**Background**

We supply air-conditioner makers, and sell the same drives online as spares. We need a small geared stepper motor that swings the air vane of an indoor unit. Spares travel by post in a bag, and fitters pull them about by the leads. Users push vanes by hand, and broken drives come back to us. Nobody repairs the motor; it is replaced whole.

**Goals**

- 34 mN m at the shaft, enough for 0.3 kg on a 10 mm arm, at 90 degrees per second.
- 5 V and 1 W.
- A reduction of 63.68:1 and 2,038 full steps per output turn, as existing control boards count them.
- A forced shaft holds at least 34 mN m, gives way below 120 mN m, and does no damage inside.
- A 10 N pull on the leads does not reach their joints.
- Factory cost of at most €0.80, at 2,000,000 a year.

**Constraints**

- The panel takes two M4 screws 35 mm apart. The shaft passes through a 10 mm hole, 8 mm to one side of the midpoint between them.
- The vane's socket has a 5 mm bore with flats 3 mm apart, and is 6 mm deep. The shaft's tip stands 10 mm (±0.3) from the panel's mounting face.
- Room behind the panel: 22 mm deep, 48 mm along the line of the screws, 16 mm from that line on the shaft's side and 20 mm on the other.
- Mass of at most 45 g with leads.
- The control board has a five-way XH header, 2.5 mm pitch, 200 mm away. Position 5 is +5 V. Low-side switches of 0.5 A ground positions 1 and 3 (one phase), and 2 and 4 (the other).
- Damp indoor air, 0 to 40 °C. The motor may stay energised for hours.

---

**What the vane asks of the rotor**

At 90°/s the output makes 15 rpm, so through 63.68:1 the rotor makes 955 rpm. The board counts 2,038 steps, which is 32 per rotor turn, or about 509 steps a second. Without losses the rotor needs 34/63.68 = 0.53 mN m. If each of four meshes loses a tenth, it needs about 0.8 mN m.

The second load case is the hand on the vane. It sizes the teeth, because whatever torque the shaft withstands also passes through them.

**Fitting behind the panel**

A worm would give the reduction in one stage, but it lays the rotor parallel to the panel. The motor's diameter would then have to fit the 22 mm depth, which leaves 62% of the area of a 28 mm body. A planetary train ends on the motor's own axis, and the room ends 8 mm beyond the shaft, so such a motor could be only 16 mm across. I choose spur gears on parallel axes, stacked above the motor in one can.

The room would allow a 32 mm can, but the M4 holes begin 15.4 mm from the centre and a 16 mm radius would cut into them. At 28 mm the wall clears them by 1.4 mm, which just leaves room for a 7 mm screw head.

A zinc casting with 1.5 mm walls round the same bore would weigh about 11 g more than a cup drawn from 0.7 mm steel. It would also need at least a 2 g steel plate inside for the magnetic circuit, and on a 42 g motor that breaks the mass limit. The drawn cup carries the flux itself.

**Thirty-two steps from two ring coils**

A hybrid stepper with wound teeth would be stronger, but it needs laminations and a coil on each tooth. At €0.80 I take the claw-pole type: two plain ring coils, each between two rings of eight claws, round a 16-pole ferrite ring. The claws of one coil alternate at 22.5°, and the two coils are 11.25° apart, which gives the 32 steps.

The lowest claws are lanced out of the can's floor, which saves a plate; a foil closes their holes. The two middle plates are one stamping, used back to back. Its claws stand 5.625° off the axis of symmetry, so turning one plate over makes the 11.25° by itself. The claws' faces lie at radius 5.3 and the ring's at 5.0, an air gap of 0.3 mm.

The low-side switches call for centre-tapped coils. Each half has 400 turns of 0.1 mm wire. A mean turn is 58 mm, so a half is 23 m long and about 51 Ω. That draws 0.1 A, and two phases draw 0.2 A, or 1 W.

The middle plates are moulded into a PBT-GF30 bobbin, which stands the solder on its terminals. The rotor's hub is PA6, moulded into the ferrite ring and keyed by notches at both ends. It turns on a fixed stainless pin over a bronze washer. Ball bearings would break the price, and at this speed greased plain ones will do.

**Four meshes in 8 mm**

The train is 32/9 × 22/11 × 26/9 × 31/10 = 63.68. The wheels overlap in plan, so they lie in layers: third wheel lowest, second above it, first on top, with the output gear beside the second and first.

The output gear sets its own module. With 31 teeth of 0.28 its tips reach 12.68 mm from the can's centre, inside a bore radius of 13.3. A module of 0.33 would reach 13.5 and hit the wall.

| Axis | Speed | Torque at rated load, no losses |
|---|---|---|
| Rotor | 955 rpm | 0.53 mN m |
| First gear | 269 rpm | 1.9 mN m |
| Second gear | 134 rpm | 3.8 mN m |
| Third gear | 46.5 rpm | 11 mN m |
| Output | 15 rpm | 34 mN m |

Hobbed brass gears would be stronger, but the price rules them out. I mould all four in acetal. PA6 would fill the second gear's thin pinion better, but damp and heat weaken it too much for a forced shaft. That pinion has 0.64 mm of wall round its bore and the third gear's has 0.62, so acetal that fills the one fills the other. The last mesh carries 34/4.34 = 7.8 N. Over 4.9 mm of face, at module 0.28 and a form factor of about 0.4, that is 14 MPa. A forced shaft loads it up to 2.7 times as hard, and that sets the width.

The three gears run on 1 mm headed pins riveted into a stamped gear plate. The pins' free ends stand in the front plate, so a tooth load doesn't bend them as cantilevers. When the shaft is forced with 93 mN m, the third gear's pin carries up to 30 N, spread over its 8 mm. That makes 30 × 8/8 = 30 N mm, or about 305 MPa, which cold-drawn 304 bears, as it yields above 500. The brass shaft runs in an acetal bush above and a small drawn collar below.

**A shaft that people will force**

A rigid shaft passes any hand load to the teeth. A coil spring clutch needs height that the gear room doesn't have. Instead, a disc spring of 0.35 mm stainless strip sits in a recess of the output gear and presses it onto a 45° cone of the shaft, which also centres it.

With 100 N and greased friction of 0.12, the disc's face gives 0.12 × 100 × 3.2 = 38 mN m and the cone 36, together about 75. Friction between 0.08 and 0.15 spreads this from 50 to 93 mN m. The disc is squeezed by only 0.08 mm, too little to set by sizes, so it is staked while under its load, and every shaft's slip torque is tested.

**Clamping, leads and assembly**

Two legs of the gear plate carry the front plate. It clears the notches in the can's rim by 0.3 mm, so four staked tabs clamp the inner stack and not the rim. The rotor has 0.6 mm of end play. I allow 0.27 for a short stack and 0.18 for the 18 mm hub growing by 1% with damp and heat, which leaves 0.15.

The five leads are soldered to a small board in the can's window. Behind it they rise in 0.95 mm grooves that pinch their 1.1 mm insulation. A rib of the snap-on cover shuts the grooves, and the leads leave over its round nose. Magnet ring, wire, tape, leads, contacts and plug are bought.

The sheet metal is stamped or drawn, the foil die cut, the board etched, the axle pins are headed, the plastics are moulded, and the shaft is turned from bar with its flats milled. At two million a year the tools cost little per piece.

Most of the assembly goes from above:

1. Rotor pin into the can.
2. Coil unit with its board and leads, then the top pole plate.
3. Washer and rotor.
4. Gear plate with its pins, then the third, second and first gears.
5. Output shaft with gear and clutch.
6. Lead cover, then the front plate with its bush, and staking.
7. Foil, plug and bands.

The staked can isn't meant to be opened.

**Against the brief**

- Torque and speed: to be tested. The motor must give about 0.8 mN m at 509 steps a second.
- Supply: met, 5 V and 1 W. Reduction and steps: met, 63.68:1 and 2,038.
- Giving way below 120 mN m: met by calculation, the clutch slips at 50 to 93. Creep of the warm gear may take a fifth, which still leaves 40.
- Holding 34 mN m: to be tested. Without current the shaft also depends on the rotor's magnetic detent and the gears' friction.
- No damage when forced: not shown. The calculation leaves less than a tenth to spare on a hot motor, and its form factor and friction are estimates. Acetal bears about 65 MPa cold and about 45 hot. At 93 mN m, 3.15 mm of face in the last mesh would see 61 MPa, and 1.1 mm on the second gear's pinion 56. So I give the gears 2.1 mm more height. With the end play at its worst, these meshes bear over 4.7 and 1.55 mm, and see 61 × 3.15/4.7 = 41 and 56 × 1.1/1.55 = 40 MPa. Hot gears have to be tested at 93 mN m, and warm, aged clutches for staying between 34 and 93. If teeth yield, the clutch needs a grease with a narrower spread of friction.
- Panel: the 9 mm collar passes the 10 mm hole. The screws are an open point: the can takes only heads of at most 7 mm, or nuts held with a flat to the can. Neither has spare room there; an 8 mm pan head would foul it. The buyer must be asked which he uses; 8 mm heads need a can under 27 mm.
- Socket and header: met at nominal sizes, with a 4.95 mm shaft, 2.95 across its flats, and an XHP-5 plug. The tip stands 9.85 to 10.05 mm from the ears' face, with end play. That is 0.15 inside the lower limit, and the parts' tolerances have yet to be summed against it.
- Room: met, with 21.35 of 22 mm deep, 42 of 48 long, and 14 of 16 and 17 of 20 to the sides. The leads have 3 mm beyond the cover in which to turn.
- Mass: 42 g by estimate, of which the leads are 3. That is close to the limit of 45, so the first motors must be weighed.
- Lead reach: met, with leads of about 250 mm for 200. The 10 N pull: to be tested.
- Damp air and hours energised: to be tested. With 1 W over 3,100 mm² I expect a rise of about 32 K, so 72 °C.
- Cost: not costed; parts, tools and assembly have to be priced against €0.80 before release. The lanced floor, the shared middle plate, moulded gears and plain bearings serve it.

Some weak spots remain. Backlash is an estimated few degrees at the shaft, so the vane should approach its position from one side; whether the control boards do this is a question for the buyer. The last three meshes are acetal on acetal and depend on their grease, so they need a wear test. The leads bend to a 1.35 mm radius behind the board; they are formed once and then stay still.

design.py (build123d, millimetres) builds the pieces and their assembly, and ends with product, the parts list, where each made piece names the folder of its shop programs. Its other words: bodies: what moves as one, the first standing still; joins: how the copies of a body hold; joints: a tree, each at 0 in the pose drawn; holds_by: the pair that keeps a setting, or hand, or load; flexible: thin and springy; couples: gears, screws, belts and cables; cables: drawn only; order: each copy with the way it comes from, and how far; show: about six seconds of the product at work; set: formed after fitting; in_place: wound, tied or threaded where it sits; yearly: how many are made in a year; spec: the ratings, loads, sizes and flows of such a product; drives: what moves each axis; tools: tool points with their payload. Part 1 of 2:

FILE: design.py
"""A 5 V claw-pole stepper motor with a 63.68:1 spur reducer in one drawn can."""

from math import acos, atan2, cos, degrees, pi, radians, sin, sqrt, tan

from build123d import *


ON_Z = (Align.CENTER, Align.CENTER, Align.MIN)
DRAFT = 1
INNER_R = 0.4  # inside corners of mouldings
PUNCH_R = 0.4  # corners of stamped outlines
LEAD_IN, SMALL_LEAD_IN = 0.2, 0.1  # chamfers of bores and pins

# Can
CAN_D, CAN_H = 28, 21.1
CAN_T, CAN_CORNER = 0.7, 0.7  # sheet, and inside radius at the floor
CAN_R = CAN_D / 2
CAN_BORE_R = CAN_R - CAN_T
WINDOW_W, SILL_H = 14.8, 3
SEAT_D, SEAT_H = 3.6, 0.4  # raised seat of the rotor pin
RIM_GAP = 0.3  # under the front plate's lands: the staked tabs draw the plate onto the inner stack, even one 0.27 short
TAB_ANGLES = (45, 135, 213, 327)
TAB_W, TAB_REACH = 2, 0.7
TAB_LAND, TAB_SLOPE_H = 0.2, 0.8  # where the staking punch shaves the rim
FOIL_D, FOIL_T = 24, 0.1  # closes the claw holes

# Front plate
FRONT_T, FRONT_PLAY = 0.8, 0.1
EAR_PITCH, EAR_W, EAR_HOLE_D = 35, 7, 4.2
EAR_STEP = 0.15  # the ears are set up, so that they bear before the rim and the pins' tips do
EAR_LAND_W, BACK_LAND_W, TONGUE_LAND_W = 8, 10.4, 17.6  # lands that lie in the can's rim
TONGUE_W, TONGUE_Y = 12.4, -15.8
COLLAR_D, COLLAR_H, COLLAR_BLEND = 9, 1.5, 0.3
COLLAR_BORE = COLLAR_D - FRONT_T  # the drawn collar is half a sheet thick
STEP_W, STEP_R, STEP_H = 2.6, 12.3, 0.3  # sunk steps under the staked tabs
SLOT_W, SLOT_L = 1.1, 2
TIP_HOLE_D = 1.05
FUNNEL = 0.3  # coined under the pins' holes: with its point, a pin finds its hole from 0.5 off

# Stator
POLE_T, POLE_D = 0.6, 26.5
BAY_H = 4.6
CLAWS, CLAW_R, CLAW_H = 8, 5.3, 3.4
CLAW_ROOT_W, CLAW_TIP_W, CLAW_BEND, CLAW_RELIEF = 2.6, 1, 0.35, 0.3
STEP_ANGLE = 360 / (4 * CLAWS)
MIDDLE_CLAW_TURN = STEP_ANGLE / 2
OUTER_CLAW_TURN = MIDDLE_CLAW_TURN + 2 * STEP_ANGLE
CUTOUT_W, CUTOUT_Y = 11.6, -8.3  # room for the terminal blocks
HORN_X, HORN_Y = 7.3, -12.1  # horns key the pole plates in the window
PILOT_D, PILOT_R, FLOOR_PILOT_ANGLE = 2, 10, 45
PIP_D, PIP_H, PIP_ANGLE = 1.5, 0.3, 150  # locate the gear plate

# Bobbin and windings
BOBBIN_BORE_R, BOBBIN_WALL, BOBBIN_R, BOBBIN_FLAT_Y = 6.4, 0.85, 12.5, -11.5
BOBBIN_LEAD_IN, FLANGE_TAPER = 0.3, 0.05
BLOCK_W, BLOCK_Y, BLOCK_BACK_Y = 11.4, -13.6, -8.6
BLOCK_LOW, BLOCK_HIGH, BLOCK_STEP_Y = 1.4, 4.7, -10.9  # above the bobbin's end
WRAP_W, WRAP_DEEP = 7.4, 0.5  # room for the wire ends round the terminals
GROOVE_W, GROOVE_DEEP, GROOVE_FLARE = 0.95, 1.9, 0.3  # pinch the leads, and the cover's rib shuts them in
ARM_W, ARM_H = 0.8, 2  # flank the board
PEG_D, PEG_X = 1, 4.6
TERMINAL_D, TERMINAL_PITCH, TERMINAL_Y = 0.8, 2.5, -10.7
TERMINAL_L = 5  # the wrapped tips stand 1.3 beyond all plastic, and are dipped 0.8 deep in solder
TERMINAL_PRESS, TERMINAL_KNURL_L = 0.01, 2  # the knurl holds; a tighter press would crack the filled plastic
WINDING_R, TAPE_T, TAPE_W, COIL_WIRE_D = 11.3, 0.1, 2.5, 0.12

# Junction board
BOARD_T, BOARD_W, BOARD_TOP_W, BOARD_CORNER = 0.8, 11.4, 9.6, 0.5
BOARD_FOOT, BOARD_SHOULDER, BOARD_TOP = -1.4, 6.4, 8.6  # from the lower row of terminals
UPPER_ROW, LEAD_ROW, LEAD_PITCH = 5.5, 7.4, 1.8
TERMINAL_HOLE_D, LEAD_HOLE_D, PEG_HOLE_D = 1.3, 0.7, 1.1  # a terminal's hole passes its wrap and the solder on it

# Rotor
MAGNET_D, MAGNET_BORE, MAGNET_L = 10, 8, 9
MAGNET_RISE, HUB_RIB_RISE = -0.1, 0.2  # from the hub's thrust face: the ring faces both coils alike, and the ribs clear the washer
KEYS, KEY_W, KEY_R, KEY_H = 4, 2, 4.5, 1
HUB_D, HUB_WALL, HUB_RIBS, HUB_WEB_H = 3.2, 0.9, 3, 5.5
NECK_D, NECK_H = 3, 12.6  # carries the pinion, and is wider than its tips, so that the mould draws
JOURNAL_D, JOURNAL_L, UPPER_LAND = 1.5, 3, 3
ROTOR_END_PLAY = 0.6  # the front plate follows the stack down, and the nylon hub grows with damp and heat
PIN_COLLAR_D, PIN_COLLAR_H, PIN_CONE_L, RIVET_D, RIVET_H = 2.6, 0.3, 0.5, 2.1, 0.3
WASHER_D, WASHER_BORE, WASHER_T = 4, 1.6, 0.2

# Gear plate
GEAR_PLATE_T, PINION_HOLE_D = 0.6, 5.4
LEG_X = 12.75  # middle of the legs and of their slots; the legs' corners keep 0.1 off the can
LEG_W, LEG_BEND, LEG_RELIEF_W = 4, 0.5, 0.8
LEG_TIP_W, LEG_TIP_H = 1.7, 0.7
TAIL_BORE, TAIL_COLLAR_H = 1.6, 0.4
PIP_HOLE_D = 1.6
PIN_D, PIN_POINT = 1, 0.2
PIN_PLAY = 0.05  # pushed apart through all their play, the gears keep a contact ratio of 1.15 or more
PIN_FLANGE_D, PIN_FLANGE_H, PIN_RIVET_D = 1.6, 0.3, 1.5  # the flange squares a gear pin, and its foot is riveted flush

# Gear train
ROTOR_AT, FIRST_AT, SECOND_AT, THIRD_AT, OUTPUT_AT = (0, 0), (2.5, -4.6), (5.9, -0.3), (5.3, 5.5), (0, 8)
PRESSURE_ANGLE = 20
WHEEL_ADDENDUM = 1.15  # modules; long teeth stay in mesh over the play of the pins
ROTOR_PINION, FIRST_WHEEL = (0.25, 9, 0.4), (0.25, 32, -0.05)  # module, teeth, profile shift
FIRST_PINION, SECOND_WHEEL = (0.33, 11, 0.5), (0.33, 22, -0.5)
SECOND_PINION, THIRD_WHEEL = (0.32, 9, 0.4), (0.32, 26, 0.3)
THIRD_PINION, OUTPUT_WHEEL = (0.28, 10, 0.35), (0.28, 31, 0.05)
END_PLAY = 0.2
FIRST_HUB_D, SECOND_HUB_D, THIRD_HUB_D = 3, 2.1, 2.1
THIRD_FACE, SECOND_FACE, FIRST_FACE = (0, 1.85), (2.35, 3.85), (4.15, 5.35)  # wheels, above the pins' flanges
OUTPUT_FACE = (2.15, 7.1)  # a forced shaft sets the width of this face and the third wheel's
DISH_DEEP, DISH_RIM = 0.2, 0.8
GATES, GATE_R, GATE_RECESS = 3, 1.1, 0.1  # the gates' stubs hang outside the pins' flanges, with 0.4 of air under them
WELL_D, WELL_DEEP, WELL_R = 1, 0.4, 3.3  # the output gear's stubs lie in wells

# Output
SHAFT_D, SHAFT_OUT, SHAFT_PLAY = 5, 10, 0.05
FLATS, FLATS_L, SHAFT_TURN = 3, 6, 42
TIP_CHAMFER, CENTRE_D = 0.3, 1.2
THRUST_D, TAIL_L = 2.1, 0.9
TAIL_D = TAIL_BORE - SHAFT_PLAY
BUSH_BORE, BUSH_PRESS = 5.1, 0.08  # the press closes the bore to 5.02
BUSH_FLANGE_D, BUSH_FLANGE_T, BUSH_LEAD_IN = 9, 0.4, 0.3

# Slip clutch: the disc presses the output gear onto a 45 degree cone of the shaft, which also centres it.
GEAR_SEAT_D, GEAR_SEAT_PLAY = 3.4, 0.05
CLUTCH_ROOM_D, CLUTCH_ROOM_H = 7.1, 0.7
CLUTCH_RING_D, CLUTCH_RELIEF = 6, 0.15  # the disc lies flat on the ring outside this diameter, at 12 MPa
CLUTCH_D, CLUTCH_T, CLUTCH_DISH = 6.8, 0.35, 0.1
CLUTCH_SQUEEZE = 0.08
CLUTCH_FLATS, CLUTCH_KEY_R, CLUTCH_PLAY = 3, 1, 0.1  # staking swells the seat into this play
STAKE_D, STAKE_H, STAKE_STOCK = 4, 0.3, 0.5
STAKE_TAKE_UP = 0.1  # spare length of the flats: the disc is staked under its load, not to a height

# Lead cover
COVER_W, COVER_Y, COVER_EDGE, COVER_CORNER = 14.6, -17, 0.5, 0.7
COVER_WALL, COVER_ROOM_W, COVER_PLAY = 1, 12.7, 0.05
COVER_ROOT_Y = -12  # the draft runs from here
WING_X, WING_Y, WING_ROOT_Y, WING_TOP = 8.9, -13, -14.6, 17.7
OUTLET_W, OUTLET_H, OUTLET_Z = 7.6, 1.4, 16.5
WING_NOTCH_W, WING_NOTCH_H, WING_NOTCH_Y = 0.8, 0.8, -12.5
LEDGE_T, LEDGE_Y, LEDGE_PLAY, LEDGE_LEAD_IN = 0.85, -14.7, 0.15, 0.5  # lies under the tongue
RIB_W, RIB_T = 9, 0.8  # clamps the leads in their grooves; they leave over its round nose
HOOK_H, HOOK_BARB, HOOK_Y = 1.8, 0.6, -9.4
HOOK_DROP = 0.7  # room under the front plate, so that the cover can be swung off its toe
TOE_W, TOE_L, TOE_BARB = 4, 1.2, 0.35  # catches behind the window's sill
TOE_BEVEL = 0.5  # on top of toe and lip, so that they tilt freely under the terminal block

# Leads and plug (JST XHP-5, pitch 2.5)
LEAD_D, LEAD_GAP = 1.1, 0.05
PLUG_L, PLUG_W, PLUG_H, PLUG_PITCH = 7.5, 13.2, 4.1, 2.5
PLUG_FLANGE_W, PLUG_FLANGE_T, PLUG_CHAMFER = 14.8, 0.8, 0.25
PLUG_RIB_Y, PLUG_RIB_W, PLUG_RIB_L, PLUG_RIB_H, PLUG_RAMP_L = 4.2, 0.9, 5.6, 0.7, 1.5
CAVITY_W, CAVITY_H = 1.9, 2.9
CAVITY_END, CAVITY_PLAY = 0.7, 0.05
POST_HOLE, LANCE_W, LANCE_L, LANCE_X = 1, 1, 2.5, 1.5
CONTACT_L, CONTACT_BOX_L, CONTACT_T = 6.5, 3, 0.2
PLUG_AT, PLUG_TURN = (-31, -38.5, 0), -29.5
BAND_D, BAND_L, BAND_T, BUNDLE_R = 3.6, 3.6, 0.25, 0.97
BANDS = (((-17, 20.6), 22), ((-12.8, -42.1), 188))  # place, and heading of the leads

# Heights above the floor
CAN_Z = FOIL_T
FACE_Z = CAN_Z + CAN_H
FRONT_Z = FACE_Z - FRONT_T
MIDDLE_Z = CAN_Z + CAN_T + BAY_H + POLE_T
BOBBIN_END = POLE_T + BAY_H
GEAR_PLATE_Z = MIDDLE_Z + BOBBIN_END + POLE_T
GEAR_Z = GEAR_PLATE_Z + GEAR_PLATE_T + PIN_FLANGE_H
GEAR_L = FRONT_Z - END_PLAY - GEAR_Z
PIN_Z = CAN_Z + CAN_T + SEAT_H
ROTOR_Z = PIN_Z + PIN_COLLAR_H + WASHER_T
ROTOR_L = FRONT_Z - ROTOR_END_PLAY - ROTOR_Z
SHAFT_Z = GEAR_PLATE_Z + GEAR_PLATE_T + TAIL_COLLAR_H
SHAFT_L = FACE_Z + SHAFT_OUT - SHAFT_Z
SHOULDER_H = GEAR_Z + OUTPUT_FACE[1] - SHAFT_Z
CONE_H = (SHAFT_D - SHAFT_PLAY - GEAR_SEAT_D) / 2
CLUTCH_H = GEAR_Z + OUTPUT_FACE[0] + CLUTCH_ROOM_H + CLUTCH_SQUEEZE - CLUTCH_DISH - CLUTCH_T - SHAFT_Z
LEG_H = FRONT_Z - GEAR_PLATE_Z
COVER_H = CAN_H - SILL_H
RIM_SEAT_H = CAN_H - FRONT_T - RIM_GAP

GEAR_PINS = (FIRST_AT, SECOND_AT, THIRD_AT)
TERMINALS = [(k * TERMINAL_PITCH, row) for row in (0, UPPER_ROW) for k in (-1, 0, 1)]
LEAD_XS = [k * LEAD_PITCH for k in range(-2, 3)]
GROOVE_Y = BLOCK_Y + GROOVE_DEEP
RIB_Y = GROOVE_Y - GROOVE_W
FRONT_OF = Plane.XZ.offset


def polar(radius, angle):
    return radius * cos(radians(angle)), radius * sin(radians(angle))


def claw_taper(root, length):
    """A claw's outline along x: straight as far as the root, then tapered."""
    half = [(0, CLAW_ROOT_W / 2), (root, CLAW_ROOT_W / 2), (root + length, CLAW_TIP_W / 2)]
    return [(x, -y) for x, y in half] + half[::-1]


def bent_tab(thickness, radius, outline):
    """A tab that leaves the sheet along +x and bends up; outline: its shape along z."""
    with BuildPart() as tab:
        with BuildSketch(Plane.XZ):
            with Locations((0, thickness + radius)):
                Circle(thickness + radius)
                Circle(radius, mode=Mode.SUBTRACT)
            Rectangle(thickness + radius, thickness + radius, align=Align.MIN, mode=Mode.INTERSECT)
        extrude(amount=abs(outline[0][1]), both=True)
        with BuildSketch(Plane.YZ.offset(radius)):
            Polygon(*[(y, thickness + radius + z) for z, y in outline[::-1]], align=None)
        extrude(amount=thickness, dir=(1, 0, 0))
    return tab.part


def claw(thickness):
    taper = claw_taper(0, CLAW_H - CLAW_BEND)
    return bent_tab(thickness, CLAW_BEND, taper[1:-1])


def root_and_tip(gear, addendum=1):
    module, count, shift = gear
    return module * (count / 2 + shift - 1.25), module * (count / 2 + shift + addendum)


def teeth(gear, addendum=1):
    """Outline of an involute spur gear with rounded roots, a tooth on +x."""
    module, count, shift = gear
    alpha = radians(PRESSURE_ANGLE)
    base = module * count / 2 * cos(alpha)
    root, tip = root_and_tip(gear, addendum)

    def half_angle(r):
        roll = acos(min(base / r, 1))
        return degrees((pi / 2 + 2 * shift * tan(alpha)) / count + tan(alpha) - alpha - tan(roll) + roll)

    clear = root + 0.25 * module
    start = max(base, clear)
    radii = [start + (tip - start) * f for f in (0, 0.15, 0.4, 0.7, 1)]
    foot, pitch = half_angle(start), 360 / count
    with BuildSketch() as outline:
        with BuildLine():
            for at in (k * pitch for k in range(count)):
                for side in (-1, 1):
                    Spline(*[polar(r, at + side * half_angle(r)) for r in radii])
                    if clear < base:
                        Line(polar(clear, at + side * foot), polar(base, at + side * foot))
                ThreePointArc(polar(tip, at - half_angle(tip)), polar(tip, at), polar(tip, at + half_angle(tip)))
                ThreePointArc(polar(clear, at + foot), polar(root, at + pitch / 2), polar(clear, at + pitch - foot))
        make_face()
    return outline.sketch


def in_mesh(gear, at, turn, mate, mate_at):
    """The turn at which the mate meshes with a gear that stands at its own turn."""
    line = degrees(atan2(mate_at[1] - at[1], mate_at[0] - at[0]))
    return line + 180 + 180 / mate[1] + (line - turn) * gear[1] / mate[1]


LANCE = claw_taper(CAN_T + CLAW_BEND, CLAW_H - CLAW_BEND)


def can_section(height):
    ramp = SEAT_D / 2 + SEAT_H
    with BuildSketch() as section:
        Polygon((0, SEAT_H), (SEAT_D / 2, SEAT_H), (ramp, 0), (CAN_R, 0), (CAN_R, height), (CAN_BORE_R, height),
                (CAN_BORE_R, CAN_T), (ramp, CAN_T), (SEAT_D / 2, CAN_T + SEAT_H), (0, CAN_T + SEAT_H), align=None)
        fillet(section.vertices().sort_by_distance((CAN_R, 0, 0))[0], CAN_CORNER + CAN_T)
        fillet(section.vertices().sort_by_distance((CAN_BORE_R, CAN_T, 0))[0], CAN_CORNER)
    return section.sketch


def make_can(staked=True):
    with BuildPart() as can:
        with BuildSketch(Plane.XZ):
            add(can_section(CAN_H))
        revolve(axis=Axis.Z)
        # Floor: the pin's hole, two pilot holes, and eight claws lanced from outside their circle
        with BuildSketch():
            Circle(JOURNAL_D / 2)
            with PolarLocations(PILOT_R, 2, start_angle=FLOOR_PILOT_ANGLE):
                Circle(PILOT_D / 2)
            with PolarLocations(CLAW_R - CLAW_BEND, CLAWS, start_angle=-OUTER_CLAW_TURN):
                Polygon(*LANCE, align=None)
        extrude(amount=CAN_T + SEAT_H, mode=Mode.SUBTRACT)
        with PolarLocations(CLAW_R - CLAW_BEND, CLAWS, start_angle=-OUTER_CLAW_TURN):
            add(claw(CAN_T))
        # Window for the terminals
        with Locations((0, -CAN_R, SILL_H)):
            Box(WINDOW_W, CAN_R / 2, CAN_H, align=ON_Z, mode=Mode.SUBTRACT)
        # Notches in the rim that key the front plate
        with BuildSketch(Plane.XY.offset(RIM_SEAT_H)):
            add(lands(FRONT_PLAY))
        extrude(amount=CAN_H - RIM_SEAT_H, mode=Mode.SUBTRACT)
        if staked:
            for angle in TAB_ANGLES:
                radial = Plane.XZ.rotated((0, 0, angle))
                with BuildSketch(radial):
                    Polygon((CAN_BORE_R + TAB_LAND, CAN_H), (CAN_R, CAN_H - TAB_SLOPE_H), (CAN_R, CAN_H), align=None)
                extrude(amount=TAB_W / 2, both=True, mode=Mode.SUBTRACT)
                with BuildSketch(radial):
                    with Locations((CAN_BORE_R - TAB_REACH, CAN_H - STEP_H)):
                        Rectangle(TAB_REACH + TAB_LAND / 2, STEP_H, align=Align.MIN)
                extrude(amount=TAB_W / 2, both=True)
    return can.part


def lands(play=0):
    """The strips in which the front plate reaches over the can's wall."""
    with BuildSketch() as strips:
        Rectangle(2 * CAN_D, EAR_LAND_W + play)
        Rectangle(BACK_LAND_W + play, CAN_D, align=(Align.CENTER, Align.MIN))
        Rectangle(TONGUE_LAND_W + play, CAN_D, align=(Align.CENTER, Align.MAX))
    return strips.sketch


def front_outline():
    with BuildSketch() as outline:
        add(lands())
        Circle(CAN_R, mode=Mode.INTERSECT)
        Circle(CAN_BORE_R - FRONT_PLAY)
        SlotCenterToCenter(EAR_PITCH, EAR_W)
        Rectangle(TONGUE_W, -TONGUE_Y, align=(Align.CENTER, Align.MAX))
        fillet(outline.vertices().group_by(Axis.Y)[0], PUNCH_R / 2)
    return outline.sketch


def tab_steps():
    """Where the front plate is sunk under the can's tabs."""
    with BuildSketch() as steps:
        with Locations(*[Rot(0, 0, angle) * Pos(STEP_R, 0) for angle in TAB_ANGLES]):
            RectangleRounded(CAN_R - STEP_R, STEP_W, PUNCH_R, align=(Align.MIN, Align.CENTER))
    return steps.sketch


def ear_steps():
    """Where the front plate is set up: the ears, outside the can."""
    with BuildSketch() as steps:
        Rectangle(EAR_PITCH + 2 * EAR_W, EAR_LAND_W)
        Circle(CAN_R + EAR_STEP, mode=Mode.SUBTRACT)
    return steps.sketch


def leg_slots():
    with BuildSketch() as slots:
        with GridLocations(2 * LEG_X, 0, 2, 1):
            RectangleRounded(SLOT_W, SLOT_L, PUNCH_R / 2)
    return slots.sketch


def front_lead_ins():
    """What is coined into the front plate's underside: funnels for the four pins, the two legs and the bush."""
    with BuildPart() as funnels:
        with Locations(ROTOR_AT, *GEAR_PINS):
            Cone(TIP_HOLE_D / 2 + FUNNEL, TIP_HOLE_D / 2, FUNNEL, align=ON_Z)
        with Locations(OUTPUT_AT):
            Cone(COLLAR_BORE / 2 + LEAD_IN, COLLAR_BORE / 2, LEAD_IN, align=ON_Z)
        with BuildSketch(Plane.XY.offset(LEAD_IN)):
            add(leg_slots())
        extrude(amount=-LEAD_IN, taper=-45)
    return funnels.part


def collar_root(part):
    return part.edges().filter_by(GeomType.CIRCLE).sort_by_distance((OUTPUT_AT[0], OUTPUT_AT[1] - COLLAR_D / 2, FRONT_T))[0]


def make_front_plate():
    with BuildPart() as plate:
        extrude(front_outline(), amount=FRONT_T)
        # Sunk steps and raised ears
        for where, rise in ((tab_steps(), -STEP_H), (ear_steps(), EAR_STEP)):
            for level in (0, FRONT_T):
                with BuildSketch(Plane.XY.offset(level)):
                    add(where)
                    add(front_outline(), mode=Mode.INTERSECT)
                extrude(amount=rise, mode=Mode.ADD if (rise > 0) == (level > 0) else Mode.SUBTRACT)
        # Collar of the bush
        with Locations(OUTPUT_AT):
            Cylinder(COLLAR_D / 2, FRONT_T + COLLAR_H, align=ON_Z)
        fillet(collar_root(plate), COLLAR_BLEND)
        # Holes, and their lead-ins on the underside
        with BuildSketch():
            add(leg_slots())
            with GridLocations(EAR_PITCH, 0, 2, 1):
                Circle(EAR_HOLE_D / 2)
            with Locations(ROTOR_AT, *GEAR_PINS):
                Circle(TIP_HOLE_D / 2)
            with Locations(OUTPUT_AT):
                Circle(COLLAR_BORE / 2)
        extrude(amount=FRONT_T + COLLAR_H, mode=Mode.SUBTRACT)
        add(front_lead_ins(), mode=Mode.SUBTRACT)
    return plate.part


POLE_ROOT_R = CLAW_R + POLE_T + CLAW_BEND
POLE_NOTCH_R = POLE_ROOT_R + 2 * CLAW_RELIEF


def pole_outline():
    with BuildSketch() as outline:
        Circle(POLE_D / 2)
        Rectangle(2 * HORN_X, -HORN_Y, align=(Align.CENTER, Align.MAX))
        with Locations((0, CUTOUT_Y)):
            Rectangle(CUTOUT_W, CAN_R, align=(Align.CENTER, Align.MAX), mode=Mode.SUBTRACT)
        fillet(outline.vertices(), PUNCH_R)
    return outline.sketch


def pole_plate(turn):
    """A pole plate with its claws bent up round the bore."""
    with BuildPart() as plate:
        with BuildSketch():
            add(pole_outline())
            with GridLocations(2 * PILOT_R, 0, 2, 1):
                Circle(PILOT_D / 2, mode=Mode.SUBTRACT)
            Circle(POLE_NOTCH_R, mode=Mode.SUBTRACT)
            with PolarLocations(POLE_ROOT_R, CLAWS, start_angle=turn):
                Rectangle(2 * CLAW_RELIEF, CLAW_ROOT_W, align=(Align.MIN, Align.CENTER))
        extrude(amount=POLE_T)
        with PolarLocations(POLE_ROOT_R, CLAWS, start_angle=turn):
            add(claw(POLE_T), rotation=(0, 0, 180))
    return plate.part


def make_middle_pole_plate():
    return pole_plate(MIDDLE_CLAW_TURN)


def make_top_pole_plate():
    """Drawn claws up; it is fitted claws down."""
    with BuildPart() as plate:
        add(pole_plate(-OUTER_CLAW_TURN))
        for level, mode in ((0, Mode.ADD), (POLE_T, Mode.SUBTRACT)):
            with BuildSketch(Plane.XY.offset(level)):
                with PolarLocations(PILOT_R, 2, start_angle=180 - PIP_ANGLE):
                    Circle(PIP_D / 2)
            extrude(amount=-PIP_H, mode=mode)
    return plate.part


TURNED_OVER = Rot(0, 180, 0)


def make_bobbin():
    """Moulded round the two middle pole plates, which meet at z = 0."""
    tube_r, taper = BOBBIN_BORE_R + BOBBIN_WALL, FLANGE_TAPER
    inner, outer = POLE_T + BOBBIN_WALL, BOBBIN_END - BOBBIN_WALL
    low, high, comb_y = BOBBIN_END + BLOCK_LOW, BOBBIN_END + BLOCK_HIGH, RIB_Y + SMALL_LEAD_IN
    half = [(BOBBIN_R, inner - taper), (tube_r, inner), (tube_r, outer), (BOBBIN_R, outer + taper), (BOBBIN_R, BOBBIN_END),
            (BOBBIN_BORE_R + BOBBIN_LEAD_IN, BOBBIN_END), (BOBBIN_BORE_R + taper, BOBBIN_END - BOBBIN_LEAD_IN)]
    with BuildPart() as bobbin:
        with BuildSketch(Plane.XZ):
            Polygon(*half, (BOBBIN_BORE_R, 0), *[(r, -z) for r, z in half[::-1]], align=None)
        revolve(axis=Axis.Z)
        split(bisect_by=FRONT_OF(-BOBBIN_FLAT_Y), keep=Keep.BOTTOM)
        # Terminal blocks on the middle and the upper flange
        with BuildSketch(Plane.YZ):
            Polygon((BLOCK_Y, taper - inner), (BLOCK_BACK_Y, taper - inner), (BLOCK_BACK_Y, inner - taper), (BLOCK_Y, inner - taper), align=None)
            Polygon((BLOCK_Y, outer + taper), (BLOCK_BACK_Y, outer + taper), (BLOCK_BACK_Y, low), (BLOCK_STEP_Y, low), (BLOCK_STEP_Y, high),
                    (comb_y, high), (comb_y, BOARD_TOP), (BLOCK_Y, BOARD_TOP), align=None)
        extrude(amount=BLOCK_W / 2, both=True)
        # Arms beside the board and pegs through it, flush with its face
        with BuildSketch(FRONT_OF(-BLOCK_Y)):
            with Locations((0, BOARD_TOP)):
                with GridLocations(BLOCK_W - ARM_W, 0, 2, 1):
                    Rectangle(ARM_W, ARM_H, align=(Align.CENTER, Align.MAX))
            with GridLocations(2 * PEG_X, 0, 2, 1):
                Circle(PEG_D / 2)
        extrude(amount=BOARD_T)
        # Room for the wire ends, flared grooves for the leads, holes for the terminals
        with BuildSketch(FRONT_OF(-BLOCK_Y)):
            with Locations((0, low)):
                Rectangle(WRAP_W, 2 * BAY_H, align=(Align.CENTER, Align.MAX))
        extrude(amount=-WRAP_DEEP, mode=Mode.SUBTRACT)
        with BuildSketch(Plane.XY.offset(low)):
            flank = [(GROOVE_W / 2 + GROOVE_FLARE / 2, 0), (GROOVE_W / 2, GROOVE_FLARE), (GROOVE_W / 2, GROOVE_DEEP)]
            with Locations(*[(x, BLOCK_Y) for x in LEAD_XS]):
                Polygon(*flank, *[(-x, y) for x, y in flank[::-1]], align=None)
        extrude(amount=high - low, mode=Mode.SUBTRACT)
        with BuildSketch(FRONT_OF(-BLOCK_Y)):
            with Locations(*TERMINALS):
                Circle((TERMINAL_D - TERMINAL_PRESS) / 2)
        extrude(amount=BLOCK_Y - TERMINAL_Y, mode=Mode.SUBTRACT)
        with Locations(Location(), TURNED_OVER):
            add(make_middle_pole_plate(), mode=Mode.SUBTRACT)
    return bobbin.part


def ring(outside, bore, height):
    with BuildPart() as tube:
        with BuildSketch():
            Circle(outside / 2)
            Circle(bore / 2, mode=Mode.SUBTRACT)
        extrude(amount=height)
    return tube.part


WINDING_H = BAY_H - 2 * BOBBIN_WALL


def make_winding():
    """2 x 400 turns of 0.1 mm enamelled wire, 50 ohm in each half."""
    return ring(2 * WINDING_R, 2 * (BOBBIN_BORE_R + BOBBIN_WALL), WINDING_H)


def make_coil_tape():
    return ring(2 * (WINDING_R + TAPE_T), 2 * WINDING_R, TAPE_W)


def make_terminal_pin():
    with BuildPart() as rod:
        Cylinder(TERMINAL_D / 2, TERMINAL_L, align=ON_Z)  # its pressed end is knurled
        chamfer(rod.edges().filter_by(GeomType.CIRCLE), SMALL_LEAD_IN)
    return rod.part


PIN_RIVET_H = (PIN_RIVET_D - PIN_D) / 2


def gear_pin_profile(riveted):
    """Half section, from the foot to the tip; z = 0 under the flange."""
    r, head, top = PIN_D / 2, PIN_RIVET_D / 2, FACE_Z - GEAR_PLATE_Z - GEAR_PLATE_T
    if riveted:
        foot = [(0, -GEAR_PLATE_T), (head, -GEAR_PLATE_T), (r, PIN_RIVET_H - GEAR_PLATE_T)]
    else:
        end = -GEAR_PLATE_T - PIN_RIVET_H * ((head / r) ** 2 + head / r - 2) / 3
        foot = [(0, end), (r, end)]
    return foot + [(r, 0), (PIN_FLANGE_D / 2, 0), (PIN_FLANGE_D / 2, PIN_FLANGE_H), (r, PIN_FLANGE_H), (r, top - PIN_POINT), (r - PIN_POINT, top), (0, top)]


def make_gear_pin(riveted=True):
    with BuildPart() as rod:
        with BuildSketch(Plane.XZ):
            Polygon(*gear_pin_profile(riveted), align=None)
        revolve(axis=Axis.Z)
    return rod.part


BOARD_HALF = [(BOARD_W / 2, BOARD_FOOT), (BOARD_W / 2, BOARD_SHOULDER), (BOARD_TOP_W / 2, BOARD_SHOULDER), (BOARD_TOP_W / 2, BOARD_TOP)]


def board_outline():
    with BuildSketch() as outline:
        Polygon(*BOARD_HALF, *[(-x, y) for x, y in BOARD_HALF[::-1]], align=None)
        fillet(outline.vertices().group_by(Axis.Y)[0] + outline.vertices().group_by(Axis.Y)[1].sort_by(Axis.X)[1:3], BOARD_CORNER)
    return outline.sketch


def make_junction_board():
    with BuildPart() as board:
        with BuildSketch():
            add(board_outline())
            with Locations(*TERMINALS):
                Circle(TERMINAL_HOLE_D / 2, mode=Mode.SUBTRACT)
            with Locations(*[(x, LEAD_ROW) for x in LEAD_XS]):
                Circle(LEAD_HOLE_D / 2, mode=Mode.SUBTRACT)
            with GridLocations(2 * PEG_X, 0, 2, 1):
                Circle(PEG_HOLE_D / 2, mode=Mode.SUBTRACT)
        extrude(amount=BOARD_T)
    return board.part


def rotor_pin_profile(riveted):
    """Half section, from the foot to the tip; z = 0 under the collar."""
    r, top = JOURNAL_D / 2, FACE_Z - PIN_Z
    if riveted:
        foot = [(0, -CAN_T - RIVET_H), (RIVET_D / 2, -CAN_T - RIVET_H), (RIVET_D / 2, -CAN_T), (r, -CAN_T)]
    else:
        end = -CAN_T - RIVET_H * (RIVET_D / JOURNAL_D) ** 2
        foot = [(0, end), (r, end)]
    step = PIN_COLLAR_H + JOURNAL_L
    return foot + [(r, 0), (PIN_COLLAR_D / 2, 0), (PIN_COLLAR_D / 2, PIN_COLLAR_H), (r, PIN_COLLAR_H), (r, step),
                   (PIN_D / 2, step + PIN_CONE_L), (PIN_D / 2, top - PIN_POINT), (PIN_D / 2 - PIN_POINT, top), (0, top)]


def make_rotor_pin(riveted=True):
    with BuildPart() as rod:
        with BuildSketch(Plane.XZ):
            Polygon(*rotor_pin_profile(riveted), align=None)
        revolve(axis=Axis.Z)
    return rod.part


def make_thrust_washer():
    return ring(WASHER_D, WASHER_BORE, WASHER_T)


def magnet_keys():
    with BuildSketch() as keys:
        with PolarLocations(0, KEYS, start_angle=180 / KEYS):
            Rectangle(MAGNET_D, KEY_W, align=(Align.MIN, Align.CENTER))
        Circle(KEY_R, mode=Mode.INTERSECT)
    return keys.sketch


def make_magnet_ring():
    """Ferrite, 16 poles round the outside, with key notches in both ends."""
    with BuildPart() as magnet:
        add(ring(MAGNET_D, MAGNET_BORE, MAGNET_L))
        with BuildSketch(Plane.XY, Plane.XY.offset(MAGNET_L - KEY_H)):
            add(magnet_keys())
        extrude(amount=KEY_H, mode=Mode.SUBTRACT)
    return magnet.part


def make_rotor_hub():
    """Moulded into the magnet ring: sleeve, web, ribs, bearing tube and pinion."""
    top, sleeve_r = MAGNET_RISE + MAGNET_L, MAGNET_BORE / 2 - HUB_WALL
    with BuildPart() as hub:
        with BuildSketch(Plane.XY.offset(MAGNET_RISE)):
            Circle(MAGNET_BORE / 2)
        extrude(amount=MAGNET_L)
        with BuildSketch(Plane.XY.offset(MAGNET_RISE), Plane.XY.offset(top - KEY_H)):
            add(magnet_keys())
        extrude(amount=KEY_H)
        for level, depth in ((MAGNET_RISE, HUB_WEB_H - MAGNET_RISE), (top, HUB_WEB_H + HUB_WALL - top)):
            with BuildSketch(Plane.XY.offset(level)):
                Circle(sleeve_r)
                Circle(HUB_D / 2, mode=Mode.SUBTRACT)
                with PolarLocations(0, HUB_RIBS):
                    Rectangle(MAGNET_D, HUB_WALL, align=(Align.MIN, Align.CENTER), mode=Mode.SUBTRACT)
            extrude(amount=depth, taper=DRAFT / 2, mode=Mode.SUBTRACT)
        with BuildSketch(Plane.XY.offset(MAGNET_RISE)):
            Circle(sleeve_r)
        extrude(amount=HUB_RIB_RISE - MAGNET_RISE, taper=DRAFT / 2, mode=Mode.SUBTRACT)
        Cylinder(NECK_D / 2, NECK_H, align=ON_Z)
        with BuildSketch(Plane.XY.offset(NECK_H)):
            add(teeth(ROTOR_PINION))
        extrude(amount=ROTOR_L - NECK_H)
        with BuildSketch(Plane.XZ):
            low, high = (JOURNAL_D + PIN_PLAY) / 2, (PIN_D + PIN_PLAY) / 2
            Polygon((0, 0), (low + LEAD_IN, 0), (low, LEAD_IN), (low, JOURNAL_L), (high, ROTOR_L - UPPER_LAND), (high, ROTOR_L), (0, ROTOR_L), align=None)
        revolve(axis=Axis.Z, mode=Mode.SUBTRACT)
    return hub.part


LEG_ROOT_X = LEG_X - GEAR_PLATE_T / 2 - LEG_BEND
LEG_NOTCH_X = LEG_ROOT_X - GEAR_PLATE_T


def leg_outline():
    """A leg along its length, from the end of its bend to its tip."""
    shoulder = LEG_H - GEAR_PLATE_T - LEG_BEND
    half = [(0, LEG_W / 2), (shoulder, LEG_W / 2), (shoulder, LEG_TIP_W / 2), (shoulder + LEG_TIP_H - LEAD_IN, LEG_TIP_W / 2),
            (shoulder + LEG_TIP_H, LEG_TIP_W / 2 - LEAD_IN)]
    return [(x, -y) for x, y in half] + half[::-1]


def gear_plate_outline():
    """The flat part, as far as the legs' bends."""
    with BuildSketch() as outline:
        Circle(POLE_D / 2)
        with Locations((0, CUTOUT_Y)):
            Rectangle(CAN_D, CAN_R, align=(Align.CENTER, Align.MAX), mode=Mode.SUBTRACT)
        with PolarLocations(LEG_NOTCH_X, 2):
            Rectangle(CAN_R, LEG_W + 2 * LEG_RELIEF_W, align=(Align.MIN, Align.CENTER), mode=Mode.SUBTRACT)
        fillet(outline.vertices(), PUNCH_R)
        Rectangle(2 * LEG_ROOT_X, LEG_W)
    return outline.sketch


def make_gear_plate():
    with BuildPart() as plate:
        extrude(gear_plate_outline(), amount=GEAR_PLATE_T)
        with PolarLocations(LEG_ROOT_X, 2):
            add(bent_tab(GEAR_PLATE_T, LEG_BEND, leg_outline()))
        with Locations(*GEAR_PINS):
            Cone(PIN_RIVET_D / 2, PIN_D / 2, PIN_RIVET_H, align=ON_Z, mode=Mode.SUBTRACT)
        with Locations(OUTPUT_AT):
            Cylinder((TAIL_BORE + GEAR_PLATE_T) / 2, GEAR_PLATE_T + TAIL_COLLAR_H, align=ON_Z)
        with BuildSketch():
            Circle(PINION_HOLE_D / 2)
            with Locations(OUTPUT_AT):
                Circle(TAIL_BORE / 2)
            with Locations(*GEAR_PINS):
                Circle(PIN_D / 2)
            with PolarLocations(PILOT_R, 2, start_angle=PIP_ANGLE):
                Circle(PIP_HOLE_D / 2)
        extrude(amount=LEG_H, mode=Mode.SUBTRACT)
    return plate.part


def compound_gear(wheel, face, pinion, pinion_face, hub_d):
    rim = root_and_tip(wheel)[0] - DISH_RIM
    with BuildPart() as gear:
        with BuildSketch(Plane.XY.offset(face[0])):
            add(teeth(wheel, WHEEL_ADDENDUM))
        extrude(amount=face[1] - face[0])
        with BuildSketch(Plane.XZ):
            inner = (root_and_tip(pinion)[1] if pinion_face[1] > face[1] else hub_d / 2) + DISH_DEEP
            with Locations((inner, face[1])):
                SlotOverall(rim - inner, 2 * DISH_DEEP, align=(Align.MIN, Align.CENTER))
        revolve(axis=Axis.Z, mode=Mode.SUBTRACT)
        with BuildSketch(Plane.XY.offset(pinion_face[0])):
            add(teeth(pinion))
        extrude(amount=pinion_face[1] - pinion_face[0])
        Cylinder(hub_d / 2, GEAR_L, align=ON_Z)
        # Round the lower thrust face, a recess for the gates
        add(ring(2 * rim, PIN_FLANGE_D, GATE_RECESS), mode=Mode.SUBTRACT)
        bore = (PIN_D + PIN_PLAY) / 2
        Cylinder(bore, GEAR_L, align=ON_Z, mode=Mode.SUBTRACT)
        Cone(bore + SMALL_LEAD_IN, bore, SMALL_LEAD_IN, align=ON_Z, mode=Mode.SUBTRACT)
    return gear.part


def make_first_gear():
    return compound_gear(FIRST_WHEEL, FIRST_FACE, FIRST_PINION, (SECOND_FACE[0] - END_PLAY, FIRST_FACE[0]), FIRST_HUB_D)


def make_second_gear():
    return compound_gear(SECOND_WHEEL, SECOND_FACE, SECOND_PINION, (THIRD_FACE[0], SECOND_FACE[0]), SECOND_HUB_D)


def make_third_gear():
    return compound_gear(THIRD_WHEEL, THIRD_FACE, THIRD_PINION, (THIRD_FACE[1], OUTPUT_FACE[1] - END_PLAY / 4), THIRD_HUB_D)


def make_output_gear():
    width = OUTPUT_FACE[1] - OUTPUT_FACE[0]
    with BuildPart() as gear:
        extrude(teeth(OUTPUT_WHEEL, WHEEL_ADDENDUM), amount=width)
        with BuildSketch(Plane.XZ) as hollow:
            room, ring_r, bore = CLUTCH_ROOM_D / 2, CLUTCH_RING_D / 2, (GEAR_SEAT_D + GEAR_SEAT_PLAY) / 2
            relief, cone = CLUTCH_ROOM_H + CLUTCH_RELIEF, CONE_H - GEAR_SEAT_PLAY / 2
            Polygon((0, 0), (room, 0), (room, CLUTCH_ROOM_H), (ring_r, CLUTCH_ROOM_H), (ring_r - CLUTCH_RELIEF, relief), (bore, relief),
                    (bore, width - cone), (bore + cone, width), (0, width), align=None)
            fillet(hollow.vertices().sort_by_distance((room, CLUTCH_ROOM_H, 0))[0], INNER_R / 4)
        revolve(axis=Axis.Z, mode=Mode.SUBTRACT)
        with BuildSketch(Plane.XY.offset(width)):
            with PolarLocations(WELL_R, GATES):
                Circle(WELL_D / 2)
        extrude(amount=-WELL_DEEP, taper=10 * DRAFT, mode=Mode.SUBTRACT)
    return gear.part


def clutch_hole(play):
    with BuildSketch() as hole:
        Circle((GEAR_SEAT_D + play) / 2)
        Rectangle(CLUTCH_D, CLUTCH_FLATS + play, mode=Mode.INTERSECT)
        fillet(hole.vertices().filter_by(lambda corner: abs(corner.Y) > CLUTCH_FLATS / 4), CLUTCH_KEY_R)
    return hole.sketch


CLUTCH_CONE_R = GEAR_SEAT_D / 2 + CLUTCH_PLAY


def make_clutch_disc():
    """A disc spring, coned from its hole and drawn free: the output gear presses it nearly flat."""
    hole, rim = CLUTCH_CONE_R, CLUTCH_D / 2
    with BuildPart() as disc:
        with BuildSketch(Plane.XZ):
            Polygon((0, 0), (hole, 0), (rim, CLUTCH_DISH), (rim, CLUTCH_DISH + CLUTCH_T), (hole, CLUTCH_T), (0, CLUTCH_T), align=None)
        revolve(axis=Axis.Z)
        extrude(clutch_hole(CLUTCH_PLAY), amount=CLUTCH_T, mode=Mode.SUBTRACT)
    return disc.part


def shaft_profile(staked):
    """Half section, from the tail to the tip; z = 0 at the thrust shoulder."""
    r, seat = (SHAFT_D - SHAFT_PLAY) / 2, GEAR_SEAT_D / 2
    foot = CLUTCH_H - (STAKE_H if staked else STAKE_STOCK)
    return [(0, -TAIL_L), (TAIL_D / 2 - LEAD_IN, -TAIL_L), (TAIL_D / 2, LEAD_IN - TAIL_L), (TAIL_D / 2, 0), (THRUST_D / 2, 0), (THRUST_D / 2, foot),
            (seat, foot), (seat, SHOULDER_H - CONE_H), (r, SHOULDER_H), (r, SHAFT_L - TIP_CHAMFER), (r - TIP_CHAMFER, SHAFT_L),
            (CENTRE_D / 2, SHAFT_L), (0, SHAFT_L - CENTRE_D / 2)]


KEY_TOP = CLUTCH_H + CLUTCH_T + STAKE_TAKE_UP


def make_output_shaft(staked=True):
    with BuildPart() as shaft:
        with BuildSketch(Plane.XZ):
            Polygon(*shaft_profile(staked), align=None)
        revolve(axis=Axis.Z)
        # Flats for the load, and flats for the clutch disc
        for across, start, length in ((FLATS - SHAFT_PLAY, SHAFT_L - FLATS_L, FLATS_L), (CLUTCH_FLATS, 0, KEY_TOP)):
            with BuildSketch(Plane.XY.offset(start)):
                with PolarLocations(across / 2, 2, start_angle=90):
                    Rectangle(SHAFT_D, SHAFT_D, align=(Align.MIN, Align.CENTER))
            extrude(amount=length, mode=Mode.SUBTRACT)
        if staked:
            with BuildSketch(Plane.XY.offset(CLUTCH_H)):
                add(clutch_hole(STAKE_D - GEAR_SEAT_D))
            extrude(amount=-STAKE_H)
    return shaft.part


def make_output_bush():
    top = FRONT_T + COLLAR_H
    with BuildPart() as bush:
        with BuildSketch(Plane.XZ):
            bore, seat = BUSH_BORE / 2, (COLLAR_BORE + BUSH_PRESS) / 2
            Polygon((bore + BUSH_LEAD_IN, -BUSH_FLANGE_T), (BUSH_FLANGE_D / 2, -BUSH_FLANGE_T), (BUSH_FLANGE_D / 2, 0), (seat, 0), (seat, top - BUSH_LEAD_IN),
                    (seat - BUSH_LEAD_IN / 2, top), (bore, top), (bore, BUSH_LEAD_IN - BUSH_FLANGE_T), align=None)
        revolve(axis=Axis.Z)
    return bush.part


HOOK_Z = COVER_H - FRONT_T - HOOK_DROP - HOOK_H
BARB_X = COVER_W / 2 + HOOK_BARB


def on_circle(radius, x):
    """The point at x on the front of a circle round the can's axis."""
    return x, -sqrt(radius ** 2 - x ** 2)


TOE_Y = on_circle(CAN_BORE_R - COVER_PLAY, TOE_W / 2)[1]


def cover_room():
    """The room under the cover, round its ledge and rib, the tongue's recess and the wings' notches; z = 0 on the window's sill."""
    ledge, inside = COVER_H - FRONT_T - LEDGE_PLAY, COVER_Y + COVER_WALL
    with BuildPart() as room:
        with BuildSketch(FRONT_OF(-HOOK_Y)):
            with Locations((0, COVER_WALL)):
                RectangleRounded(COVER_ROOM_W, COVER_H + 1, INNER_R, align=(Align.CENTER, Align.MIN))
        extrude(amount=HOOK_Y - inside, taper=DRAFT / 2)
        fillet(room.edges().group_by(Axis.Y)[0], INNER_R / 2)
        with BuildSketch(Plane.YZ):
            Polygon((COVER_Y, ledge - LEDGE_T), (LEDGE_Y, ledge - LEDGE_T), (LEDGE_Y, ledge - LEDGE_LEAD_IN), (LEDGE_Y - LEDGE_LEAD_IN, ledge),
                    (TONGUE_Y - COVER_PLAY, ledge), (TONGUE_Y - COVER_PLAY, 2 * COVER_H), (COVER_Y, 2 * COVER_H), align=None)
        extrude(amount=COVER_W, both=True, mode=Mode.SUBTRACT)
        # The rib under the outlet
        with BuildSketch(FRONT_OF(-COVER_Y)):
            with Locations((0, OUTLET_Z - SILL_H - OUTLET_H / 2)):
                Rectangle(RIB_W, RIB_T, align=(Align.CENTER, Align.MAX))
        rib = extrude(amount=COVER_Y - RIB_Y, taper=DRAFT / 2, mode=Mode.PRIVATE)
        add(rib.fillet(0.4 * RIB_T, rib.edges().group_by(Axis.Y)[-1].filter_by(Axis.X)), mode=Mode.SUBTRACT)
        # The bevel on the floor, lip and toe
        with BuildSketch(Plane.YZ):
            nose, start = TOE_Y + TOE_L, COVER_WALL + SMALL_LEAD_IN
            Polygon((inside + COVER_WALL, start), (nose, COVER_WALL - TOE_BEVEL), (HOOK_Y, COVER_WALL - TOE_BEVEL), (HOOK_Y, start), align=None)
        extrude(amount=COVER_ROOM_W / 2 - COVER_WALL / 2, both=True)
        with BuildSketch(Plane.XY.offset(WING_TOP - SILL_H)):
            with GridLocations(COVER_W + WING_NOTCH_W, 0, 2, 1):
                with Locations((0, WING_NOTCH_Y)):
                    Rectangle(WING_NOTCH_W, HOOK_Y - WING_NOTCH_Y, align=(Align.CENTER, Align.MIN))
        extrude(amount=-WING_NOTCH_H)
    return room.part


def make_lead_cover():
    """z = 0 on the window's sill."""
    side = COVER_W / 2
    with BuildPart() as cover:
        with BuildSketch(FRONT_OF(-COVER_ROOT_Y)):
            RectangleRounded(COVER_W, COVER_H, COVER_CORNER, align=(Align.CENTER, Align.MIN))
        extrude(amount=COVER_ROOT_Y - COVER_Y, taper=DRAFT / 2)
        fillet(cover.edges().group_by(Axis.Y)[0], COVER_EDGE)
        # Wings that lie on the can, and a lip on the sill
        with BuildSketch() as wings:
            half = [(side - COVER_CORNER, WING_ROOT_Y), (WING_X, WING_Y), (WING_X, HOOK_Y)]
            Polygon(*half, *[(-x, y) for x, y in half[::-1]], align=None)
            fillet(wings.vertices().group_by(Axis.Y)[1], COVER_CORNER)
        extrude(amount=WING_TOP - SILL_H)
        Cylinder(CAN_R + COVER_PLAY, COVER_H, align=ON_Z, mode=Mode.SUBTRACT)
        with BuildSketch():
            with Locations((0, WING_ROOT_Y)):
                Rectangle(COVER_ROOM_W - 2 * COVER_WALL, HOOK_Y - WING_ROOT_Y, align=(Align.CENTER, Align.MIN))
            Circle(CAN_BORE_R, mode=Mode.SUBTRACT)
        extrude(amount=COVER_WALL)
        # A toe that rides over the sill and drops behind it; the front plate's tongue then keeps it down
        with BuildSketch(Plane.YZ):
            Polygon((-CAN_R, 0), (TOE_Y, 0), (TOE_Y, -TOE_BARB), (TOE_Y + TOE_BARB, -TOE_BARB), (TOE_Y + TOE_L, 0), (TOE_Y + TOE_L, COVER_WALL), (-CAN_R, COVER_WALL), align=None)
        extrude(amount=TOE_W / 2, both=True)
        # Hooks that snap behind the window's edges
        with BuildSketch(Plane.XY.offset(HOOK_Z)):
            behind = [on_circle(CAN_BORE_R - COVER_PLAY, x) for x in (side, BARB_X)]
            Polygon((side - COVER_WALL, WING_Y), (side - COVER_PLAY, WING_Y), (side, COVER_ROOT_Y), *behind, (side - LEAD_IN, HOOK_Y), (side - COVER_WALL, HOOK_Y), align=None)
            mirror(about=Plane.YZ)
        extrude(amount=HOOK_H)
        # The room, which leaves the ledge and the rib standing
        with BuildSketch(FRONT_OF(-COVER_Y - COVER_WALL / 2)):
            with Locations((0, OUTLET_Z - SILL_H)):
                Rectangle(RIB_W, OUTLET_H + 2 * RIB_T)
        extrude(amount=COVER_Y + COVER_WALL / 2 - RIB_Y)
        add(cover_room(), mode=Mode.SUBTRACT)
        with BuildSketch(FRONT_OF(-COVER_Y)):
            with Locations((0, OUTLET_Z - SILL_H)):
                SlotOverall(OUTLET_W, OUTLET_H)
        extrude(amount=-1.2 * COVER_WALL, mode=Mode.SUBTRACT)
    return cover.part


def make_back_foil():
    with BuildPart() as foil:
        Cylinder(FOIL_D / 2, FOIL_T, align=ON_Z)
    return foil.part

def make_plug_housing():
    """JST XHP-5: the mating face at x = 0, the leads toward +x."""
    with BuildPart() as plug:
        Box(PLUG_L, PLUG_W, PLUG_H, align=(Align.MIN, Align.CENTER, Align.MIN))
        chamfer(plug.edges().group_by(Axis.X)[0], PLUG_CHAMFER)
        with BuildSketch():
            half = [(PLUG_L - 2 * PLUG_FLANGE_T, PLUG_W / 2), (PLUG_L - PLUG_FLANGE_T, PLUG_FLANGE_W / 2), (PLUG_L, PLUG_FLANGE_W / 2)]
            Polygon(*[(x, -y) for x, y in half], *half[::-1], align=None)
        extrude(amount=PLUG_H)
        with Locations((PLUG_L, 0, PLUG_H)):
            Box(PLUG_FLANGE_T, 2 * PLUG_RIB_Y, PLUG_RIB_H, align=(Align.MAX, Align.CENTER, Align.MIN))
        with BuildSketch(Plane.XZ.offset(PLUG_RIB_Y), Plane.XZ.offset(-PLUG_RIB_Y)):
            nose = PLUG_L - PLUG_RIB_L
            Polygon((nose, PLUG_H), (PLUG_L, PLUG_H), (PLUG_L, PLUG_H + PLUG_RIB_H), (nose + PLUG_RAMP_L, PLUG_H + PLUG_RIB_H), align=None)
        extrude(amount=PLUG_RIB_W / 2, both=True)
        with GridLocations(0, PLUG_PITCH, 1, 5):
            with Locations((CAVITY_END, 0, PLUG_H / 2)):
                Box(PLUG_L, CAVITY_W, CAVITY_H, align=(Align.MIN, Align.CENTER, Align.CENTER), mode=Mode.SUBTRACT)
                Box(PLUG_L, POST_HOLE, POST_HOLE, mode=Mode.SUBTRACT)
            with Locations((LANCE_X, 0, 0)):
                Box(LANCE_L, LANCE_W, PLUG_H / 2, align=(Align.MIN, Align.CENTER, Align.MIN), mode=Mode.SUBTRACT)
    return plug.part


def make_crimp_contact():
    """JST SXH-001T-P0.6: socket box, lance and crimp barrel, along +x."""
    along = (Align.MIN, Align.CENTER, Align.CENTER)
    with BuildPart() as contact:
        Box(CONTACT_BOX_L, CAVITY_W - CAVITY_PLAY, CAVITY_H - CAVITY_PLAY, align=along)
        with BuildSketch(Plane.YZ):
            Circle(LEAD_D / 2 + CONTACT_T)
        extrude(amount=CONTACT_L)
        with BuildSketch(Plane.XZ):
            catch, under = LANCE_X + LANCE_L - CAVITY_END, 0.1 - CAVITY_H / 2
            Polygon((1, under), (catch, under - 0.5), (catch, under - 0.3), (2, under), align=None)
        extrude(amount=LANCE_W / 2 - 0.1, both=True)
        Box(CONTACT_BOX_L - CONTACT_T, POST_HOLE, CAVITY_H - 3 * CONTACT_T, align=along, mode=Mode.SUBTRACT)
        with BuildSketch(Plane.YZ.offset(CONTACT_BOX_L)):
            Circle(LEAD_D / 2)
        extrude(amount=CONTACT_L, mode=Mode.SUBTRACT)
    return contact.part


def make_band():
    """A few turns of black tape round the five leads."""
    return ring(BAND_D, BAND_D - 2 * BAND_T, BAND_L)


THIRD_TURN = in_mesh(OUTPUT_WHEEL, OUTPUT_AT, SHAFT_TURN, THIRD_PINION, THIRD_AT)
SECOND_TURN = in_mesh(THIRD_WHEEL, THIRD_AT, THIRD_TURN, SECOND_PINION, SECOND_AT)
FIRST_TURN = in_mesh(SECOND_WHEEL, SECOND_AT, SECOND_TURN, FIRST_PINION, FIRST_AT)
ROTOR_TURN = in_mesh(FIRST_WHEEL, FIRST_AT, FIRST_TURN, ROTOR_PINION, ROTOR_AT)
BAY_ZS = [MIDDLE_Z + side * (POLE_T + BAY_H / 2) for side in (-1, 1)]
PLUG = Location(PLUG_AT, (0, 0, PLUG_TURN))
CONTACTS = [PLUG * Pos(CAVITY_END, k * PLUG_PITCH, PLUG_H / 2) for k in range(-2, 3)]
BAND_PLACES = [Pos(*at, BAND_D / 2) * Rot(0, 0, heading) * Rot(0, 90, 0) * Pos(0, 0, -BAND_L / 2) for at, heading in BANDS]

if __name__ == "__main__":
    middle_pole_plate, winding, coil_tape, terminal_pin = make_middle_pole_plate(), make_winding(), make_coil_tape(), make_terminal_pin()
    gear_pin, crimp_contact, band = make_gear_pin(), make_crimp_contact(), make_band()
    assembly = Compound(children=[
        Location((0, 0, CAN_Z)) * make_can(),  # Can-1
        Location((0, 0, 0)) * make_back_foil(),  # Back foil-1
        Location((0, 0, PIN_Z)) * make_rotor_pin(),  # Rotor pin-1
        Location((0, 0, MIDDLE_Z)) * TURNED_OVER * middle_pole_plate,  # Middle pole plate-1
        Location((0, 0, MIDDLE_Z)) * middle_pole_plate,  # Middle pole plate-2
        Location((0, 0, MIDDLE_Z)) * make_bobbin(),  # Bobbin-1
        *[Location((0, 0, z - WINDING_H / 2)) * winding for z in BAY_ZS],  # Winding
        *[Location((0, 0, z - TAPE_W / 2)) * coil_tape for z in BAY_ZS],  # Coil tape
        *[Location((x, TERMINAL_Y, MIDDLE_Z + z), (90, 0, 0)) * terminal_pin for x, z in TERMINALS],  # Terminal pin
        Location((0, BLOCK_Y, MIDDLE_Z), (90, 0, 0)) * make_junction_board(),  # Junction board-1
        Location((0, 0, GEAR_PLATE_Z)) * TURNED_OVER * make_top_pole_plate(),  # Top pole plate-1
        Location((0, 0, PIN_Z + PIN_COLLAR_H)) * make_thrust_washer(),  # Thrust washer-1
        Location((0, 0, ROTOR_Z + MAGNET_RISE), (0, 0, ROTOR_TURN)) * make_magnet_ring(),  # Magnet ring-1
        Location((0, 0, ROTOR_Z), (0, 0, ROTOR_TURN)) * make_rotor_hub(),  # Rotor hub-1
        Location((0, 0, GEAR_PLATE_Z)) * make_gear_plate(),  # Gear plate-1
        *[Location((*at, GEAR_PLATE_Z + GEAR_PLATE_T)) * gear_pin for at in GEAR_PINS],  # Gear pin
        Location((*FIRST_AT, GEAR_Z), (0, 0, FIRST_TURN)) * make_first_gear(),  # First gear-1
        Location((*SECOND_AT, GEAR_Z), (0, 0, SECOND_TURN)) * make_second_gear(),  # Second gear-1
        Location((*THIRD_AT, GEAR_Z), (0, 0, THIRD_TURN)) * make_third_gear(),  # Third gear-1
        Location((*OUTPUT_AT, GEAR_Z + OUTPUT_FACE[0]), (0, 0, SHAFT_TURN)) * make_output_gear(),  # Output gear-1
        Location((*OUTPUT_AT, SHAFT_Z + CLUTCH_H), (0, 0, SHAFT_TURN)) * make_clutch_disc(),  # Clutch disc-1
        Location((*OUTPUT_AT, SHAFT_Z), (0, 0, SHAFT_TURN)) * make_output_shaft(),  # Output shaft-1
        Location((*OUTPUT_AT, FRONT_Z)) * make_output_bush(),  # Output bush-1
        Location((0, 0, FRONT_Z)) * make_front_plate(),  # Front plate-1
        Location((0, 0, CAN_Z + SILL_H)) * make_lead_cover(),  # Lead cover-1
        PLUG * make_plug_housing(),  # Plug housing-1
        *[place * crimp_contact for place in CONTACTS],  # Crimp contact
        *[place * band for place in BAND_PLACES],  # Band
    ])


def threaded(points, headings):
    """A cable's points on the fixed body; where no heading is given, it runs from the point before toward the next."""
    points = [Vector(p) for p in points]
    ways = [headings.get(k) or points[min(k + 1, len(points) - 1)] - points[max(k - 1, 0)] for k in range(len(points))]
    return [["stator", list(p), list(Vector(way).normalized())] for p, way in zip(points, ways)]


def lead(k, finish, position, seats, first_loop, second_loop, fan):
    """From its pad, up the groove, over the rib, out through the cover and through both bands to its contact."""
    x, pad_z, outlet_z = LEAD_XS[k], MIDDLE_Z + LEAD_ROW, CAN_Z + OUTLET_Z
    outlet_x = (k - 2) * (LEAD_D + LEAD_GAP)
    groove_y = GROOVE_Y - LEAD_D / 2
    bend = groove_y - BLOCK_Y  # formed once, before the leads are laid in
    inside = [(x, BLOCK_Y, pad_z), (x, groove_y, pad_z + bend), (x, groove_y, outlet_z - bend), (x, BLOCK_Y, outlet_z), (outlet_x, COVER_Y, outlet_z)]
    banded = [[(place * Pos(*polar(BUNDLE_R, seat), z)).position for z in (0, BAND_L)] for place, seat in zip(BAND_PLACES, seats)]
    plugged = [(CONTACTS[position - 1] * Pos(x, 0, 0)).position for x in (PLUG_L - CAVITY_END, CONTACT_BOX_L)]
    points = inside + first_loop + banded[0] + second_loop + banded[1] + [fan] + plugged
    headings = {0: (0, 1, 0), 1: (0, 0, 1), 2: (0, 0, 1), 3: (0, -1, 0), 4: (0, -1, 0)}
    headings.update({points.index(p): ends[1] - ends[0] for ends in banded for p in ends})
    return {"d": LEAD_D, "finish": finish, "through": threaded(points, headings)}


def wire_end(x, row):
    """From a winding, under its terminal block, to the tip of its terminal."""
    z = MIDDLE_Z + (BOBBIN_END - BOBBIN_WALL - 0.15 if row else -POLE_T - BOBBIN_WALL - 0.15)
    wrap_y = BLOCK_Y + WRAP_DEEP / 2
    wrap_z = MIDDLE_Z + row - (TERMINAL_D + COIL_WIRE_D) / 2
    # The starts come up from the innermost layer, and each end is wrapped along its terminal to the tip
    points = [(*on_circle(WINDING_R, x), z), (x, wrap_y + 0.6, z), (x, wrap_y, (z + wrap_z) / 2), (x, BLOCK_Y, wrap_z), (x, TERMINAL_Y - TERMINAL_L + SMALL_LEAD_IN, wrap_z)]
    return {"d": COIL_WIRE_D, "finish": "copper", "through": threaded(points, {0: (0, -1, 0), 1: (0, -1, 0), 2: (0, 0, 1), 3: (0, -1, 0), 4: (0, -1, 0)})}
